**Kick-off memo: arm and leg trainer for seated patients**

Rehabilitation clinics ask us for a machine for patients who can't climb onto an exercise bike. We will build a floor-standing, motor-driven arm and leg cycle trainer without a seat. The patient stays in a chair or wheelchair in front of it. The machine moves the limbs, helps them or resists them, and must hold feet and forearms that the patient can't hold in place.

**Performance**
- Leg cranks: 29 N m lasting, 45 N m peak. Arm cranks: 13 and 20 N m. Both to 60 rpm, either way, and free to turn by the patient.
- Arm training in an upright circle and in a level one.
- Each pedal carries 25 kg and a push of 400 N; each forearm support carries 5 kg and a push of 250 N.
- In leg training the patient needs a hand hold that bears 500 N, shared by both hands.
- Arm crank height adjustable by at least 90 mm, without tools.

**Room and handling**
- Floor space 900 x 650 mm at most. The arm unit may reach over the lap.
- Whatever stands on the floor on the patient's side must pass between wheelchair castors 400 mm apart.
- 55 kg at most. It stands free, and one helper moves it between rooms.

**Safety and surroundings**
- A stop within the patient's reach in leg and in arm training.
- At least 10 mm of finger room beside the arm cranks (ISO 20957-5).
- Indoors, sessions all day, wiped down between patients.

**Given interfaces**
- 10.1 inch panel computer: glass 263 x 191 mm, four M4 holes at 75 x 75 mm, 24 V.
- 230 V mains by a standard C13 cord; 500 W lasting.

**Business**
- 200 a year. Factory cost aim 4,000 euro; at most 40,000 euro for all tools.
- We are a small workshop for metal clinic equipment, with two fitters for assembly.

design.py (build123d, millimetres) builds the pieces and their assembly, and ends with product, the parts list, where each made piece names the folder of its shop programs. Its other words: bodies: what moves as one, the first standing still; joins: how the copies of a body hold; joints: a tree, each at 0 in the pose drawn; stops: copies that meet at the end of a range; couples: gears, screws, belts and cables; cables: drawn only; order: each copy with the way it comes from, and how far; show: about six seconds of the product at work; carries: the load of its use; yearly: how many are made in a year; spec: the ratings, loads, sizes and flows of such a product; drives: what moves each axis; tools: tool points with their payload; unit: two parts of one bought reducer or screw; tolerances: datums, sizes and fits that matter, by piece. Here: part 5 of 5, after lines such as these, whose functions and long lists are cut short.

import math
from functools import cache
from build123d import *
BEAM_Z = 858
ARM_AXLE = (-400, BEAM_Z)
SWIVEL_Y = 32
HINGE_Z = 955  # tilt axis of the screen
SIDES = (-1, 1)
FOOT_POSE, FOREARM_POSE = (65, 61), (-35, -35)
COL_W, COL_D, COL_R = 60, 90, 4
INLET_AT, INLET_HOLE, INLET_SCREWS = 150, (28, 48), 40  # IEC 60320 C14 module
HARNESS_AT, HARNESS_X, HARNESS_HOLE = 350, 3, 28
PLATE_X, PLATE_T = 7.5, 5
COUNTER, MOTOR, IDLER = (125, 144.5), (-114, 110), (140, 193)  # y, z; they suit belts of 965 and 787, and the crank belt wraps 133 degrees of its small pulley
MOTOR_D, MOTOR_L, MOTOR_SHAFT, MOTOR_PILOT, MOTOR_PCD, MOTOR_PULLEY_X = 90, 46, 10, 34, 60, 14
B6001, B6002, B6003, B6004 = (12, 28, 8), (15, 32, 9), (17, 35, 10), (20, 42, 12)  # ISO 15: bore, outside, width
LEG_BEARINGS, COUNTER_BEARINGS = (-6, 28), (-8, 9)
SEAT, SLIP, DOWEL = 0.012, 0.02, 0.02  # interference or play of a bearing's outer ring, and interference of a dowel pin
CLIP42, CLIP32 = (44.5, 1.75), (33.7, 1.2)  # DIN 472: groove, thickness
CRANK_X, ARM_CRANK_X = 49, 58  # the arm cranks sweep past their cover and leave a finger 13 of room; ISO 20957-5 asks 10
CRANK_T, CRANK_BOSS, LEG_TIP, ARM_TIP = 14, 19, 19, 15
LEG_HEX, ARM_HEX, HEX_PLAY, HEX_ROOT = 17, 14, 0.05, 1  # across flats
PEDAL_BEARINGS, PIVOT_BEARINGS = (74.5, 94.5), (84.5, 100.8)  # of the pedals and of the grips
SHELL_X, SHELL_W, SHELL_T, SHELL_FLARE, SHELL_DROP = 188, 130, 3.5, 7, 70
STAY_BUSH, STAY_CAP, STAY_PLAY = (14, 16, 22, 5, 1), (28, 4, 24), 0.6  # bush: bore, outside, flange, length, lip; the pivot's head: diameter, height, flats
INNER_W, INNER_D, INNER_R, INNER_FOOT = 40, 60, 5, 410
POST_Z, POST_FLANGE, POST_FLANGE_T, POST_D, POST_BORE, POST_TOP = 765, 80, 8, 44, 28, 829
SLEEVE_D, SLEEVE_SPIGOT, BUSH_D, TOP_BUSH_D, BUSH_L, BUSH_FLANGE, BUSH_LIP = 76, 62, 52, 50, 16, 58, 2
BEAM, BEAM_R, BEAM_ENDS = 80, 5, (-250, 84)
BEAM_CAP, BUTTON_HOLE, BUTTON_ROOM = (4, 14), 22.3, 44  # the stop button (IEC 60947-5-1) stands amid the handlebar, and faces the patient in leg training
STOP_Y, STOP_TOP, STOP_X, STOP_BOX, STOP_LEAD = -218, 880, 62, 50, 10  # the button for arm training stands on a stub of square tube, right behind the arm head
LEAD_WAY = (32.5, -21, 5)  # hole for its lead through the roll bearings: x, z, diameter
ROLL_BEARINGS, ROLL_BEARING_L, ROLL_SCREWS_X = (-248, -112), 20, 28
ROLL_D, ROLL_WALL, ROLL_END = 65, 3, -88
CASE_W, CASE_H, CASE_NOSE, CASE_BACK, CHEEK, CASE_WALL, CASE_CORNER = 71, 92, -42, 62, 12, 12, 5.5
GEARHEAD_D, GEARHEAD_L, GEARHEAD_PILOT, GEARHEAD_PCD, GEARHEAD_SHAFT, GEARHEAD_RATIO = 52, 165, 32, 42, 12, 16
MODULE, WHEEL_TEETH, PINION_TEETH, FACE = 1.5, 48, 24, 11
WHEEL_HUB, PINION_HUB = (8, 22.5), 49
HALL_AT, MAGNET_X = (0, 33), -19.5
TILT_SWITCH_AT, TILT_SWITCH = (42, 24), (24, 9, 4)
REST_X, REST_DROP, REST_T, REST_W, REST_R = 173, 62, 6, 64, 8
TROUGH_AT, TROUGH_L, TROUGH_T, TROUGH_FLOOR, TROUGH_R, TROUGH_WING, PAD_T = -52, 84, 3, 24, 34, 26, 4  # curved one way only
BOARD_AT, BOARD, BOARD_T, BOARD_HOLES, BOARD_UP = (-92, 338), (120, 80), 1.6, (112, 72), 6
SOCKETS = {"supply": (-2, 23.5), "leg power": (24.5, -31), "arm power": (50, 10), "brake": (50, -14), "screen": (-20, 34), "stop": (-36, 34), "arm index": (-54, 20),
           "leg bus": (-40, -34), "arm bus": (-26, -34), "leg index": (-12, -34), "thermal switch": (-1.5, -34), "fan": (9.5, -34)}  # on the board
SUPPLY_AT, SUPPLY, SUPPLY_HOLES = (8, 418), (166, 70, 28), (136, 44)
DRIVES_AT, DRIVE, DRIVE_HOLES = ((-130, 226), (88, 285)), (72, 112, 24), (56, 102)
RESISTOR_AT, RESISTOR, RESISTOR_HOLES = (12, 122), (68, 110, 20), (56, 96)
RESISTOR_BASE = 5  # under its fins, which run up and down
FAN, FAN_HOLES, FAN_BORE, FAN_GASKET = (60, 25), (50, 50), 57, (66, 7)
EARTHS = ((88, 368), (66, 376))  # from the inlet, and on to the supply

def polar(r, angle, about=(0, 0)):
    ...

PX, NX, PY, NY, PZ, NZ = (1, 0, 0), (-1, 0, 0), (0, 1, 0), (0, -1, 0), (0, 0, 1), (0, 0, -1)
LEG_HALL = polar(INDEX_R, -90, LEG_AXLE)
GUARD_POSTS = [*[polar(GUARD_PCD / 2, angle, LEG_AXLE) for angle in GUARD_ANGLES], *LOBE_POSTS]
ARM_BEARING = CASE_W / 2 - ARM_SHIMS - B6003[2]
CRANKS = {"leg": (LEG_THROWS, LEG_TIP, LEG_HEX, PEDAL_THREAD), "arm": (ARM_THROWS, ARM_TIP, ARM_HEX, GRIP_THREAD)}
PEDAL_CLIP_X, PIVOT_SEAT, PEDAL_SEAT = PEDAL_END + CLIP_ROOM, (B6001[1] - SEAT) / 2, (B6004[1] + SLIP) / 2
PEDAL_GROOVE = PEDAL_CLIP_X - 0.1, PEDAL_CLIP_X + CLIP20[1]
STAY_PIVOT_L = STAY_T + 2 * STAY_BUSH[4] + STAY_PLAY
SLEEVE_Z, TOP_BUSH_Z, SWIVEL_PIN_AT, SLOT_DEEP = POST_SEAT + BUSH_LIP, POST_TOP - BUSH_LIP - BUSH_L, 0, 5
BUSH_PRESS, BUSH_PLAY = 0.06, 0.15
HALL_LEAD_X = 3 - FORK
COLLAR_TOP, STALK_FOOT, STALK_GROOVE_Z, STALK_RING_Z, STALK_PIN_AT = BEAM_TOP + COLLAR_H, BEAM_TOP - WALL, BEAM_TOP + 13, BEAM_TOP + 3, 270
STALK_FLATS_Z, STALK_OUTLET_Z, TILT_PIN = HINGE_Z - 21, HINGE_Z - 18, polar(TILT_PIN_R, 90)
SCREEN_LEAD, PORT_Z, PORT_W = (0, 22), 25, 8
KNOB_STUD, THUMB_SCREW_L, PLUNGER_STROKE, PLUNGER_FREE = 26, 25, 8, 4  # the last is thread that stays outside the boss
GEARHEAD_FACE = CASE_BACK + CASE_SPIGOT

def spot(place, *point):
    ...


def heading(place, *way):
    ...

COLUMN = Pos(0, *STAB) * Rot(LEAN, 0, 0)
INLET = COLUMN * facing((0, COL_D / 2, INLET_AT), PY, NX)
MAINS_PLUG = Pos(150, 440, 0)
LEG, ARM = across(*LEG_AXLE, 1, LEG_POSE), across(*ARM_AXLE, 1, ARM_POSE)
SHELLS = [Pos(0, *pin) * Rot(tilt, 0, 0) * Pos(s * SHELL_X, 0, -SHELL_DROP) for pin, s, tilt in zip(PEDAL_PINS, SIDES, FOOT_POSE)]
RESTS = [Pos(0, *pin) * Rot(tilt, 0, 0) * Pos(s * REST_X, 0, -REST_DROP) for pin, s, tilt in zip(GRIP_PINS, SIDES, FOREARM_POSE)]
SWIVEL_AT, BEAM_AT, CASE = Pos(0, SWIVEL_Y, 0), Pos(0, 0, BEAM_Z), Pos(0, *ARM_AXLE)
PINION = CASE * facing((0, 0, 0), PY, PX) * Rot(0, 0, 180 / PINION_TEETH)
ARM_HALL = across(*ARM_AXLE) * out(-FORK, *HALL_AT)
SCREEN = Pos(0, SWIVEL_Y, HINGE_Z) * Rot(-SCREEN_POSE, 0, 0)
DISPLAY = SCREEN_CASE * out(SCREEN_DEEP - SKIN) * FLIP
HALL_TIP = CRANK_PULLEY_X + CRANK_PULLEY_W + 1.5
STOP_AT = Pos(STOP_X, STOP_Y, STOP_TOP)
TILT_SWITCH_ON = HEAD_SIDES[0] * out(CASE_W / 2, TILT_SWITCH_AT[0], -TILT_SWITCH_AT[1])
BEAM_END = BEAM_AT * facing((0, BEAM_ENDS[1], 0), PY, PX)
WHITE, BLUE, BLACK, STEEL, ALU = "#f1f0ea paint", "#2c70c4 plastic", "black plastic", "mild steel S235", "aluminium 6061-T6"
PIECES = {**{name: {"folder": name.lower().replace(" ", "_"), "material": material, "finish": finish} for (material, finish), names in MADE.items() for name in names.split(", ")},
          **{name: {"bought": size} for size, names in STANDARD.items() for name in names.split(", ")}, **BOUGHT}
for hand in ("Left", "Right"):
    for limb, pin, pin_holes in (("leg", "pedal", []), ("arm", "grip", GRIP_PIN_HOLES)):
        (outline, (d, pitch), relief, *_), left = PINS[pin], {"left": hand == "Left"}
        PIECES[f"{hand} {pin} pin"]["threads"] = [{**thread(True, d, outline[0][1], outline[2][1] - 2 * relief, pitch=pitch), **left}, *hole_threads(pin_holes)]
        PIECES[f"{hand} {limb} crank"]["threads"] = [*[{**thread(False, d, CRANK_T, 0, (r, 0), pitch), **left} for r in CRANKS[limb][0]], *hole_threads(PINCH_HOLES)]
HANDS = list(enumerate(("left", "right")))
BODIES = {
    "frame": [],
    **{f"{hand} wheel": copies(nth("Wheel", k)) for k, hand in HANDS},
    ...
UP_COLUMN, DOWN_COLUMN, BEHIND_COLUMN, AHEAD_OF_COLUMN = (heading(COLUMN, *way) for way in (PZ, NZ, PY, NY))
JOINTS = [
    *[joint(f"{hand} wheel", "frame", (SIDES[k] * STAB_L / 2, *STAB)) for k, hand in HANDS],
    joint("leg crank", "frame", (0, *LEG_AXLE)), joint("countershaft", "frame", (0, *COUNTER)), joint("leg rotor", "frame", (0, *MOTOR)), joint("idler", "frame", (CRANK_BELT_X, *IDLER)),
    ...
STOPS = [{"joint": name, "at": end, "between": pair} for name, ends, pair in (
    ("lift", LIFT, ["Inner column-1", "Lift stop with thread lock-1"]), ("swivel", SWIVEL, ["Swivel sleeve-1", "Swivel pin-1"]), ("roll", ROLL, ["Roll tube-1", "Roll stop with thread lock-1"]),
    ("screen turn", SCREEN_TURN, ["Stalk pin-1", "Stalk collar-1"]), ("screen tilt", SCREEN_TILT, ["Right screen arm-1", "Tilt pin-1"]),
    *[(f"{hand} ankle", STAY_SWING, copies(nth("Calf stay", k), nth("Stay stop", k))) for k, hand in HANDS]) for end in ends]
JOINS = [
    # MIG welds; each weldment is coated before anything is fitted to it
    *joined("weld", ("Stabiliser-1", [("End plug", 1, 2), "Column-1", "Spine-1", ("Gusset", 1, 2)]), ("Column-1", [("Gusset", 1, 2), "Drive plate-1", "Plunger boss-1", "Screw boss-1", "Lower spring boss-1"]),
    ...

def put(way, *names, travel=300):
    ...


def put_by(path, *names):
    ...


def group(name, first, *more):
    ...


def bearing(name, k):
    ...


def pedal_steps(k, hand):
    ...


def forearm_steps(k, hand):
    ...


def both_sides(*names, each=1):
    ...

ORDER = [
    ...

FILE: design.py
    group("crank pulley", ["Crank pulley-1"], put(PX, "Index magnet-1")), put(NX, "@crank pulley"), put(NX, "Crank spacer-1"), put(PX, "Leg spacer-2"),
    group("idler", ["Idler stud-1"], put(NX, "Idler ring-1", "Idler wheel-1"), put(NX, "Idler clip-1")), put(NX, "@idler"), put(PX, "Idler screw with thread lock-1"),
    put(PX, "Counter pulley-1"), put(PX, "End washer M6-1"), put(PX, "Pulley screw with thread lock-1"),
    group("leg motor", ["Leg motor stator-1", "Leg motor rotor-1"], put(PX, "Motor pulley-1"), put(PY, "Set screw with thread lock-1")), put(NX, "@leg motor"), put(PX, ("Slot washer", 5, 8)), put(PX, ("Motor screw", 1, 4)),
    {"put": ["Crank belt-1"], "in_place": "wound"}, {"put": ["Motor belt-1"], "in_place": "wound"},
    put(NX, ("Guard post", 1, len(GUARD_POSTS))), put(NX, "Pulley guard-1"), put(NX, ("Guard screw", 1, len(GUARD_POSTS))),
    group("inner column", ["Inner column-1"], put(AHEAD_OF_COLUMN, "Upper spring boss-1"), put(PZ, "Swivel post-1"), put(PZ, "Swivel pin-1"), put(DOWN_COLUMN, "Column liner-1", travel=400), put(DOWN_COLUMN, "Column slider-1"),
          put(DOWN_COLUMN, "Gas spring tube-1", "Gas spring rod-1", travel=400), put(BEHIND_COLUMN, "Spring screw-2"), put(BEHIND_COLUMN, "Blanking plug-2"),
          put(AHEAD_OF_COLUMN, "Slider screw-1"), put(BEHIND_COLUMN, "Slider screw-2")),
    put(UP_COLUMN, "@inner column", travel=400), put(BEHIND_COLUMN, "Spring screw-1"), put(BEHIND_COLUMN, "Blanking plug-1"), put(BEHIND_COLUMN, ("Liner screw", 1, 2)), put(PX, "Lift stop with thread lock-1"),
    put(BEHIND_COLUMN, "Index plunger body-1", "Index plunger pin-1"),
    group("beam", ["Beam-1"], *both_sides("Handlebar"), put(NZ, "Swivel sleeve-1"), put(PZ, "Stalk collar-1"), put(NX, "Lock boss-1"), put(NZ, "Screw boss-2"), put(PX, "Stop housing-1"),
          put(NZ, "Top bush-1"), put(NZ, "Swivel bush-1"), put(NY, "Roll bearing-2"), put(NY, "Roll bearing-1"), put(NZ, ("Roll bearing screw", 1, 4)),
          *[{"put": [f"Handlebar grip-{k}"], "along": f"Handlebar-{k}"} for k in (1, 2)], put(PX, "Handlebar plug-1", travel=30), put(NX, "Handlebar plug-2", travel=30),
          put(PZ, "Stop button-2"), put_by([(0, 0, -37), (60, 0, 0)], "Stop button nut-2"), put(PX, "Housing plug-1"), put(PX, ("Handle clip", 1, 2)), put(PX, ("Clip screw", 1, 2))),
    put(PZ, "@beam"), put(PY, "Swivel retainer with thread lock-1"), put(NX, "Lock knob-1"),
    group("roll tube", ["Roll tube-1"], put(NY, "Roll flange-1")),
    group("arm shaft", ["Arm shaft-1"], put(heading(ARM, *PX), "Arm key-1", "Index magnet-2")),
    group("gear lid", ["Gear lid-1"], put(PY, "Lid lining-1")),
    group("gearmotor", ["Arm gearmotor case-1", "Arm gearmotor shaft-1", "Arm gearmotor rotor-1"], put(heading(PINION, *PX), "Pinion key-1")),
    group("arm head", ["Gear case-1"], put(PY, "@gearmotor"), put(NY, ("Gearmotor screw", 1, 4)), put(NY, "Bevel pinion-1"), put(heading(PINION, *PY), "Set screw with thread lock-2"),
          put(PZ, "Arm index switch-1"), put_by([(15, 0, 0), (0, 0, 100)], ("Index switch screw", 1, 2)), put(NY, "Bevel wheel-1"), put(NX, "@arm shaft"), put(PX, "Gear shim-1"),
          put(NX, *bearing("Arm", 1)), put(PX, *bearing("Arm", 2)), put(NX, "Arm wave washer-1"), put(PX, "Backlash shims-1"), *both_sides("Bearing cap"), *both_sides("Cap screw", "Head cover post", each=3),
          put(NY, "@gear lid"), put(NZ, ("Lid screw", 1, 4)), put(PZ, ("Lid screw", 5, 8)), put(NX, "Tilt switch-1"), put(NX, ("Tilt switch screw", 1, 2)),
          put(PY, "@roll tube"), put(PY, ("Case bolt", 1, 4)), *both_sides("Head cover"), *both_sides("Head cover screw", each=3), *both_sides("Arm spacer")),
    put(NY, "@arm head"), put(NZ, "Roll stop with thread lock-1"), put(NX, "Lock knob-2"),
    group("screen", ["Screen stalk-1"], put(NZ, "Stalk pin-1"), put(NZ, "Friction ring-1"), put(PX, "Tilt pin-1"), *both_sides("Friction washer"),
          put(NX, "Left screen arm-1"), put(PX, "Right screen arm-1"), put(NX, "Tilt bolt-1"), put(PX, "Disc spring-1"), put(PX, "Tilt nut-1"),
          put(heading(DISPLAY, *PZ), "Screen case-1"), put(heading(DISPLAY, *PZ), "Screen bezel-1"), put(heading(DISPLAY, *PZ), "Display body-1", "Display tape-1", "Display panel-1"),
          put(heading(DISPLAY, *NZ), ("Display screw", 1, 4))),
    put(PZ, "@screen"), put(PX, "Stalk retainer with thread lock-1"), put(PY, "Thumb screw-1"),
    group("stop button", ["Beam cap-1"], put(PY, "Stop button-1"), put(NY, "Stop button nut-1")), put(PY, "@stop button", travel=60), put(NZ, ("Beam cap screw", 1, 2), travel=30),
    put(PX, "Left crank handle-1", "Right crank handle-1", travel=60),
    put(NX, ("Long cover post", 1, 5)), put(PX, ("Short cover post", 1, 5)), group("left cover", ["Left leg cover-1"], put(PX, "Seam seal-1")), put(NX, "@left cover"), put(PX, "Right leg cover-1"),
    *both_sides("Leg cover screw", each=5), put(NX, "Left trim-1"), put(PX, "Right trim-1"),
    *[step for k, hand in HANDS for step in (*pedal_steps(k, hand), *forearm_steps(k, hand))], put(BEHIND_COLUMN, "Cord connector-1"), put(PZ, "Mains plug-1")]


def lead(d, finish, start, end, *runs):
    """A cable that sets out along `start` and arrives along `end`, through runs of (body, point, point, ...)."""
    places = [(body, Vector(point)) for body, *points in runs for point in points]
    turns = [(b - a).normalized() + (c - b).normalized() for (_, a), (_, b), (_, c) in zip(places, places[1:], places[2:])]
    return {"d": d, "finish": finish, "through": [[body, [round(v, 2) for v in point], [round(v, 3) for v in Vector(way).normalized()]]
                                                  for (body, point), way in zip(places, [start, *turns, end])]}


def in_column(*points):
    """Places given as (x, behind the column's axis, along it)."""
    return [spot(COLUMN, *point) for point in points]


def socket(name, x, aside=0, up=0):
    return x, BOARD_AT[0] + SOCKETS[name][0] + aside, BOARD_AT[1] + SOCKETS[name][1] + up


def through_grommet(x, up):
    return in_column((HARNESS_X + x, -COL_D / 2 - 6, HARNESS_AT + up), (HARNESS_X + x, 6 - COL_D / 2, HARNESS_AT + up))


def riser(in_grommet, lane, x, y):
    """From the grommet down into a slack loop, up the inner column behind the gas spring, and through the swivel post."""
    return (("frame", *through_grommet(*in_grommet), *in_column((lane, -22, HARNESS_AT - 30), (lane, -21, 275), (lane, 0, 250), (lane, 21, 275))),
            ("inner column", *in_column((x, y + 8, INNER_FOOT + 15), (x, y + 8, 600), (x, y + 6, 725)), (x, SWIVEL_Y + y, POST_Z + 15)), ("beam", (x, SWIVEL_Y + y, POST_TOP - 9)))


def mains_core(finish, x, in_grommet, end, *points):
    inside = in_column((x, COL_D / 2 - 30, INLET_AT), (x - 6, -6, INLET_AT + 22), (x / 2 - 18, -8, 260), (x / 2 - 16, -10, HARNESS_AT - 14))
    return lead(3, finish, heading(COLUMN, *NY), end, ("frame", *inside, *through_grommet(*in_grommet)[::-1], *points))


SHEATH, GREY, RED = "black rubber", "grey plastic", "red plastic"
PLUG_X, WIRE_X, OVER_X = 27, 24.5, 38  # top of a signal socket, middle of a power socket or a drive's terminal, and the way over the board's parts
XT60 = 7.2  # between the poles of the heavy plugs
LEG_TOP, LEG_LOW, ARM_TOP = (DRIVES_AT[k][1] + s * (DRIVE[1] / 2 - 3) for k, s in ((0, 1), (0, -1), (1, 1)))
SUPPLY_DC, SUPPLY_AC = (SUPPLY_AT[0] + s * SUPPLY[0] / 2 for s in SIDES)
EARTH_X, RESISTOR_X, RESISTOR_TOP = PLATE_X + PLATE_T + 2.75, PLATE_X - RESISTOR[2] + RESISTOR_BASE / 2, RESISTOR_AT[1] + RESISTOR[1] / 2
MOTOR_END = ARM_AXLE[0] + GEARHEAD_FACE + GEARHEAD_L
# Rails. 230 V 2.4 A: cord, inlet with switch and fuses, supply, in double-insulated cores. The earth core has its own screw
#   on the drive plate, and a second screw earths the supply. The inner column and all that it carries see only 24 V.
#   24 V 21 A: supply, which limits itself at 25 A, to J1 of the board (XT60, 30 A lasting, 60 A peak), in 4 mm2.
#   Motor rail 24 V: board, behind the 30 A stop relay, which closes once the rail is precharged. The controller switches precharge, relay and
#   safe torque off each by a transistor of its own; all three are off while it is reset, and its watchdog resets it.
#   The leg drive takes 10.6 A, and is set to 16 A at most: 15 A fuse, J2 (XT60), 2.5 mm2. The arm drive takes 5.7 A, and 8 A at most: 8 A fuse, J3 (12 A), 1 mm2.
#   With the auxiliary rail that is 16.9 A, or 24.6 A at both peaks.
#   Auxiliary 24 V 2 A: board, for the screen, the fan and the stop loops. 5 V 0.5 A: board, for its controller and the index and tilt switches.
# Leg motor (14 A, 22 A peak) and its Hall sensors, thermistor and encoder: Servo drive-1, by a 3 x 1.5 mm2 cable and a screened one through the plate.
# Arm motor (8 A, 12.5 A peak) and its Hall sensors, thermistor and encoder: Servo drive-2, by a 3 x 1 mm2 cable and a screened one up the column.
# Both drives: commands over RS-485 and safe torque off from J7 and J8. There are no holding brakes.
# Brake resistor: chopper, J4, 307 W at 26 V against 200 W of rated braking. Its thermal switch: J12, in series with the relay's coil. Fan: J13.
# Stop buttons: J5, both in series, by sheathed cables of four cores. One contact of each cuts the relay's coil and the precharge, the other the drives' safe torque off.
# Screen: J6. Leg index switch: J9. Tilt switch, and through it the arm index switch: J10.
# No plug fits a socket with other pins: J9 and J10 (5 V) are JST PH of 3 and 4 pins, J6 and J5 latched XA of 4 and 5, J12 and J13 XH of 2 and 3; J7 and J8, XH of 4, are wired alike.
# Every lead ends in a keyed plug, and those of the arm head and the screen part again behind the beam's cap; the plugs are left out
CABLES = [
    lead(7, SHEATH, BEHIND_COLUMN, PX, ("frame", spot(INLET, 0, -13, 33.5), (0, 385, 205), (6, 440, 130), (22, 452, 40), (70, 444, 6), spot(MAINS_PLUG, 0, 0, 13))),
    mains_core("brown plastic", 8, (1, 8), NY, (17, 114, 378), (24, 106, 396), (27, SUPPLY_AC, 406)),
    mains_core("blue plastic", 0, (-4, 7), NY, (12, 118, 376), (19, 110, 400), (27, SUPPLY_AC, 416)),
    mains_core("#9acd32 plastic", -8, (6, 5), NY, (EARTH_X, EARTHS[0][0] + 16, EARTHS[0][1])),
    lead(2.5, "#9acd32 plastic", PY, NY, ("frame", (EARTH_X, EARTHS[1][0] + 16, EARTHS[1][1]), (17, 93, 381), (23, 100, 390), (27, SUPPLY_AC, 397))),
    *[lead(4, finish, NY, NZ, ("frame", (27, SUPPLY_DC, z), socket("supply", 26, aside + 2, z - 373), socket("supply", WIRE_X, aside, 26), socket("supply", WIRE_X, aside, 3))) for finish, z, aside in ((RED, 416, XT60 / 2), (BLACK, 426, -XT60 / 2))],
    *[lead(3.5, finish, NZ, NZ, ("frame", socket("leg power", WIRE_X, aside, -3), socket("leg power", WIRE_X, aside, -24), socket("leg power", x, aside - 10, -36), (x, -88, LEG_TOP + 2), (x, y + 11, LEG_TOP + 11), (x, y, LEG_TOP)))
      for finish, aside, x, y in ((RED, XT60 / 2, 26, -114), (BLACK, -XT60 / 2, 21, -122))],
    *[lead(2.5, finish, PY, NZ, ("frame", socket("arm power", WIRE_X, 3, up), (WIRE_X, y - 20, ARM_TOP + 13 + up), (WIRE_X, y, ARM_TOP))) for finish, up, y in ((RED, -2.5, 70), (BLACK, 2.5, 75))],
    *[lead(2.5, "white plastic", PY, NZ, ("frame", socket("brake", WIRE_X, 3, up), socket("brake", WIRE_X, 13, up), (x, -24, 316), (x, -36, 292), (x, -28, 248), (x - 4, 8, 232), (21, y, 212), (10, y, 203),
                                          (RESISTOR_X + 4, y, 194), (RESISTOR_X, y, RESISTOR_TOP))) for up, x, y in ((-5, 28, 32), (5, 32, 38))],
    lead(3, GREY, PX, NZ, ("frame", socket("thermal switch", PLUG_X), (35, -86, 288), (28, -50, 245), (20, 4, 225), (18, 22, 208), (10, 26, 200), (RESISTOR_X + 4, 26, 193), (RESISTOR_X, 26, RESISTOR_TOP))),
    *[lead(1.5, finish, PX, NZ, ("frame", socket("fan", PLUG_X, aside), (34, aside - 74, 290), (22, aside - 44, 245), (16, aside - 18, 195), (16, aside - 10, 172), (16, aside - 10, RESISTOR_AT[1] + FAN[0] / 2)))
      for finish, aside in ((RED, -1.25), (BLACK, 1.25))],
    lead(3, GREY, PX, NX, ("frame", socket("leg bus", PLUG_X), (OVER_X, -134, 290), (29.5, -136, LEG_TOP - 4))),
    lead(3, GREY, PX, NZ, ("frame", socket("arm bus", PLUG_X), (OVER_X, -104, 311), (OVER_X, -50, 316), (OVER_X, -15, 336), (31, 60, 354), (WIRE_X, 82, ARM_TOP))),
    lead(2.5, GREY, PX, NX, ("frame", socket("leg index", PLUG_X), (OVER_X, -96, 288), (37, -50, 245), (37, -12, 216), (HALL_TIP + 40, *LEG_HALL))),
    lead(6, SHEATH, NZ, (0, 1, -0.6), ("frame", (23, -147, LEG_LOW), (10, -168, 147), (-9, -172, 130), (-16, *polar(MOTOR_D / 2, 178, MOTOR)))),
    lead(5, GREY, NZ, (-0.3, 1, -1), ("frame", (23, -136, LEG_LOW), (10, -160, 153), (-5, -160, 146), (-13, *polar(MOTOR_D / 2, 152, MOTOR)))),
    lead(6, SHEATH, PZ, NY, ("frame", (23, 92, ARM_TOP), (22, 101, 356)), *riser((7, -2), 20, -7, 4), ("beam", (-7, 14, 841), (-7, -45, 839)), ("arm head", (-8, -115, BEAM_Z), (-8, MOTOR_END, BEAM_Z))),
    lead(5, GREY, PZ, NY, ("frame", (23, 104, ARM_TOP), (19, 114, 350)), *riser((2, -8), 12, 7, 4), ("beam", (7, 14, 841), (7, -45, 839)), ("arm head", (8, -115, BEAM_Z), (8, MOTOR_END, BEAM_Z))),

    lead(2.5, GREY, PZ, NZ, ("arm head", spot(TILT_SWITCH_ON, -3, -TILT_SWITCH[1] / 2, 2), spot(CASE, -38, 34, 44), spot(CASE, -31, 20, 58), spot(CASE, -23, 7, 61),
                             spot(CASE, HALL_LEAD_X, HALL_AT[0], CASE_H / 2 + 3), spot(ARM_HALL, 0, 4.5, 3))),
    lead(2.5, GREY, PX, NZ, ("frame", socket("arm index", PLUG_X), (34, -132, 376), (34, -60, 379), (33, 20, 379), (24, 96, 371), (11, 119, 361)), *riser((-8, 0), -1, 7, -5),
         ("beam", (11, 14, 835), (2, -45, 832)),
         ("arm head", (-18, -125, BEAM_Z + 17), (-19.8, -175, BEAM_Z + 19.8), (-19.8, -235, BEAM_Z + 19.8), (-19.8, -294, BEAM_Z + 19.8), (-22.5, -306, BEAM_Z + 22.5), (-22, -316, BEAM_Z + 38),
          (-22, -332, BEAM_Z + 55), spot(CASE, -33, 52, 54), spot(CASE, -38, 46, 41), spot(TILT_SWITCH_ON, 3, -TILT_SWITCH[1] / 2, 2))),
    lead(4, "orange plastic", PX, PY, ("frame", socket("stop", PLUG_X), (OVER_X, -114, 379), (OVER_X + 1, -60, 380), (OVER_X, 20, 376), (25, 96, 366), (12, 119, 356)), *riser((-6, -5), -6, -7, -5),
         ("beam", (-7, 31, 843), (-6, 39, 854), spot(BEAM_END, -4, 0, BEAM_CAP[0] - 38))),
    lead(4, "orange plastic", NX, PY, ("beam", spot(STOP_AT, -10, 0, -34), (BEAM / 2, STOP_Y + 6, BEAM_Z + LEAD_WAY[1] + 3),
                                       *[(LEAD_WAY[0], y, BEAM_Z + LEAD_WAY[1]) for y in (STOP_Y + 24, ROLL_BEARINGS[1] - 10, ROLL_END + 4)], (26, -55, 839), (24, 10, 840), (10, 36, 851),
                                       spot(BEAM_END, 4, 0, BEAM_CAP[0] - 38))),
    lead(4, SHEATH, PX, heading(SCREEN, *NY), ("frame", socket("screen", PLUG_X), (OVER_X + 1, -100, 375), (OVER_X + 1, -60, 376), (36, 20, 369), (30, 96, 364), (17, 119, 361)), *riser((0, 0), 5, 0, 0),
         ("screen stalk", (0, SWIVEL_Y - 2, STALK_FOOT + 4), (0, SWIVEL_Y - 2, STALK_OUTLET_Z - 14), (0, SWIVEL_Y + 13, STALK_OUTLET_Z), (0, SWIVEL_Y + 33, HINGE_Z)),
         ("screen", spot(SCREEN, 0, 14, 46), spot(DISPLAY, 0, -SCREEN_LEAD[1], 0)))]


def seats(size, *places):
    """Bearing seats, as (diameter, place on the axis), held to a close band."""
    return {"general": "ISO 2768-mK", "features": [{"at": list(at), "d": d, "size": size, "ra": 0.8} for d, at in places]}


def held(seats, *faces):
    """Adds plane faces, as (place, plus or minus), to a piece's seats."""
    return {**seats, "features": [*seats["features"], *[{"at": list(at), "place": band} for at, band in faces]]}


def hexagon_faces(across, *heights):
    return [((*polar(across / 2, 30 + 60 * k), z), 0.02) for z in heights for k in range(6)]


INNER_RING_SEAT = [0, 0.015]  # never under size, so that a ring whose bore is under size grips
TOLERANCES = {
    "Crank hub": seats("JS6", (B6004[1] + SLIP, (0, 0, LEG_BEARINGS[1] + 4))), "Counter housing": seats("JS6", (B6002[1] + SLIP, (0, 0, COUNTER_BEARINGS[1] + 4))),
    "Pedal hub": held(seats("JS6", (2 * PEDAL_SEAT, (0, 0, PEDAL_BEARINGS[0] + 4))), ((20, 0, PEDAL_BEARINGS[0]), 0.05), ((21.5, 0, PEDAL_CLIP_X + CLIP42[1]), 0.05)),
    "Pivot hub": seats("JS6", (2 * PIVOT_SEAT, (0, 0, PIVOT_BEARINGS[0] + 4))),
    "Gear case": held(seats("JS6", *[(B6003[1] + SLIP, (s * (ARM_BEARING + 4), 0, 0)) for s in SIDES]), *[((s * CASE_W / 2, 50, 20), 0.1) for s in SIDES], ((0, GEARHEAD_FACE, 25), 0.05)),
    "Leg shaft": held(seats(INNER_RING_SEAT, *[(B6004[0], (0, 0, x + 4)) for x in LEG_BEARINGS]), *hexagon_faces(LEG_HEX - HEX_PLAY, -CRANK_X - 5, CRANK_X + 5)),
    "Arm shaft": held(seats(INNER_RING_SEAT, *[(B6003[0], (0, 0, s * (ARM_BEARING + 4))) for s in SIDES]), *hexagon_faces(ARM_HEX - HEX_PLAY, -ARM_CRANK_X - 5, ARM_CRANK_X + 5),
                      *[((0, 10, x), 0.1) for x in (-ARM_BEARING, WHEEL_HUB[0])]),
    "Countershaft": seats(INNER_RING_SEAT, (B6002[0], (0, 0, COUNTER_BEARINGS[0] + 4))),
    **{f"{hand.title()} {limb} crank": held(seats("H7"), *hexagon_faces(CRANKS[limb][2], CRANK_T / 2)) for _, hand in HANDS for limb in CRANKS},
    **{f"{hand.title()} pedal pin": held(seats(INNER_RING_SEAT, (B6004[0], (0, 0, PEDAL_BEARINGS[0] + 4))), ((11.5, 0, PEDAL_BEARINGS[0]), 0.05), ((9.7, 0, PEDAL_GROOVE[1]), 0.05)) for _, hand in HANDS},
    **{f"{hand.title()} grip pin": seats("h6", (B6001[0], (0, 0, PIVOT_BEARINGS[0] + 4))) for _, hand in HANDS},
    "Swivel sleeve": seats("H7", (BUSH_D, (0, 0, SLEEVE_Z + 8)), (TOP_BUSH_D, (0, 0, TOP_BUSH_Z + 8))), "Swivel post": seats("h7", *[(POST_D, (0, 0, z + 8)) for z in (SLEEVE_Z, TOP_BUSH_Z)]),
    **{name: seats("JS7", (d + BUSH_PRESS, (0, 0, 8)), (POST_D + BUSH_PLAY, (0, 0, 8))) for name, d in (("Swivel bush", BUSH_D), ("Top bush", TOP_BUSH_D))},
    "Stay pivot": held(seats("h8", (STAY_BUSH[0] - 0.02, (0, 0, 6))), ((0, 10, STAY_PIVOT_L), 0.05))}


def cycling(legs, arms, **more):
    return {"move": {"leg crank": legs, "arm crank": arms, **{f"{hand} pedal": 12 - FOOT_POSE[k] - legs for k, hand in HANDS},
                     **{f"{hand} grip": -FOREARM_POSE[k] - arms for k, hand in HANDS}, **{f"{hand} ankle": -25 for _, hand in HANDS}}, **more}


product = {
    "name": "Rehabilitation arm and leg cycle trainer", "yearly": 200, "pieces": PIECES, "bodies": BODIES, "joins": JOINS, "joints": JOINTS, "stops": STOPS,
    "couples": [{"follows": "countershaft", "drive": "leg crank", "between": ["Countershaft-1", "Crank pulley-1"], "belt": "Crank belt-1"},
                {"follows": "idler", "drive": "leg crank", "between": ["Idler wheel-1", "Crank pulley-1"], "belt": "Crank belt-1", "crossed": True},
                {"follows": "leg rotor", "drive": "countershaft", "between": ["Motor pulley-1", "Counter pulley-1"], "belt": "Motor belt-1"},
                {"follows": "arm pinion", "drive": "arm crank", "ratio": -WHEEL_TEETH / PINION_TEETH, "between": ["Bevel pinion-1", "Bevel wheel-1"]},
                {"follows": "arm rotor", "drive": "arm pinion", "ratio": GEARHEAD_RATIO, "between": ["Arm gearmotor rotor-1", "Arm gearmotor shaft-1"], "unit": True}],
    # Legs: 0.9 N m x 35.4 (at the belts' cords) x 0.94. Arms: 0.5 N m x 32 x 0.82. The peaks take 1.55 times the rated current.
    # At 0.062 V s/rad the motors stay under the chopper's 26 V, and so run free, up to 113 rpm of the legs and 125 rpm of the arms.
    "drives": [{"joint": "leg crank", "by": ["Leg motor stator-1", "Leg motor rotor-1"], "rated": 29, "peak": 45, "speed": 360, "brake": False},
               {"joint": "arm crank", "by": ["Arm gearmotor case-1", "Arm gearmotor rotor-1"], "rated": 13, "peak": 20, "speed": 360, "brake": False}],
    "tools": [*[{"on": f"{hand.title()} foot shell-1", "at": spot(SHELLS[k], 0, 0, SHELL_T), "payload_kg": 25} for k, hand in HANDS],
              *[{"on": f"Forearm shell-{k + 1}", "at": spot(RESTS[k], 0, 0, REST_T + TROUGH_T), "payload_kg": 5} for k, _ in HANDS]],
    "carries": [{"on": ["Forearm shell-1", "Forearm shell-2"], "newtons": 100}, {"on": ["Handlebar grip-1", "Handlebar grip-2"], "newtons": 500}],
    "tolerances": TOLERANCES, "cables": CABLES, "order": ORDER,
    "show": [{"move": {"lift clamp": 360, "index pin": PLUNGER_STROKE}, "seconds": 0.4}, {"move": {"lift": 66, "screen tilt": -15}, "seconds": 1}, {"move": {"lift clamp": 0, "index pin": 0}, "seconds": 0.4},
             cycling(0, 0, seconds=0.8), cycling(720, 720, seconds=4, steady=True)],
    "spec": {"grams": 49000, "volts": 230, "watts": 500, "mates": [["Screen case-1", "VESA 75"]],
             "loads": [*[{"on": f"{hand.title()} foot shell-1", "newtons": 400, "way": heading(SHELLS[k], *NZ), "at": spot(SHELLS[k], 0, 0, SHELL_T)} for k, hand in HANDS],
                       {"on": "Left forearm rest-1", "newtons": 250, "way": heading(RESTS[0], *NZ), "at": spot(RESTS[0], 0, 0, REST_T)},
                       {"on": "Handlebar grip-1", "newtons": 250, "way": list(NZ)}, {"joint": "leg crank", "newton_metres": 45}, {"joint": "arm crank", "newton_metres": 20}]}}
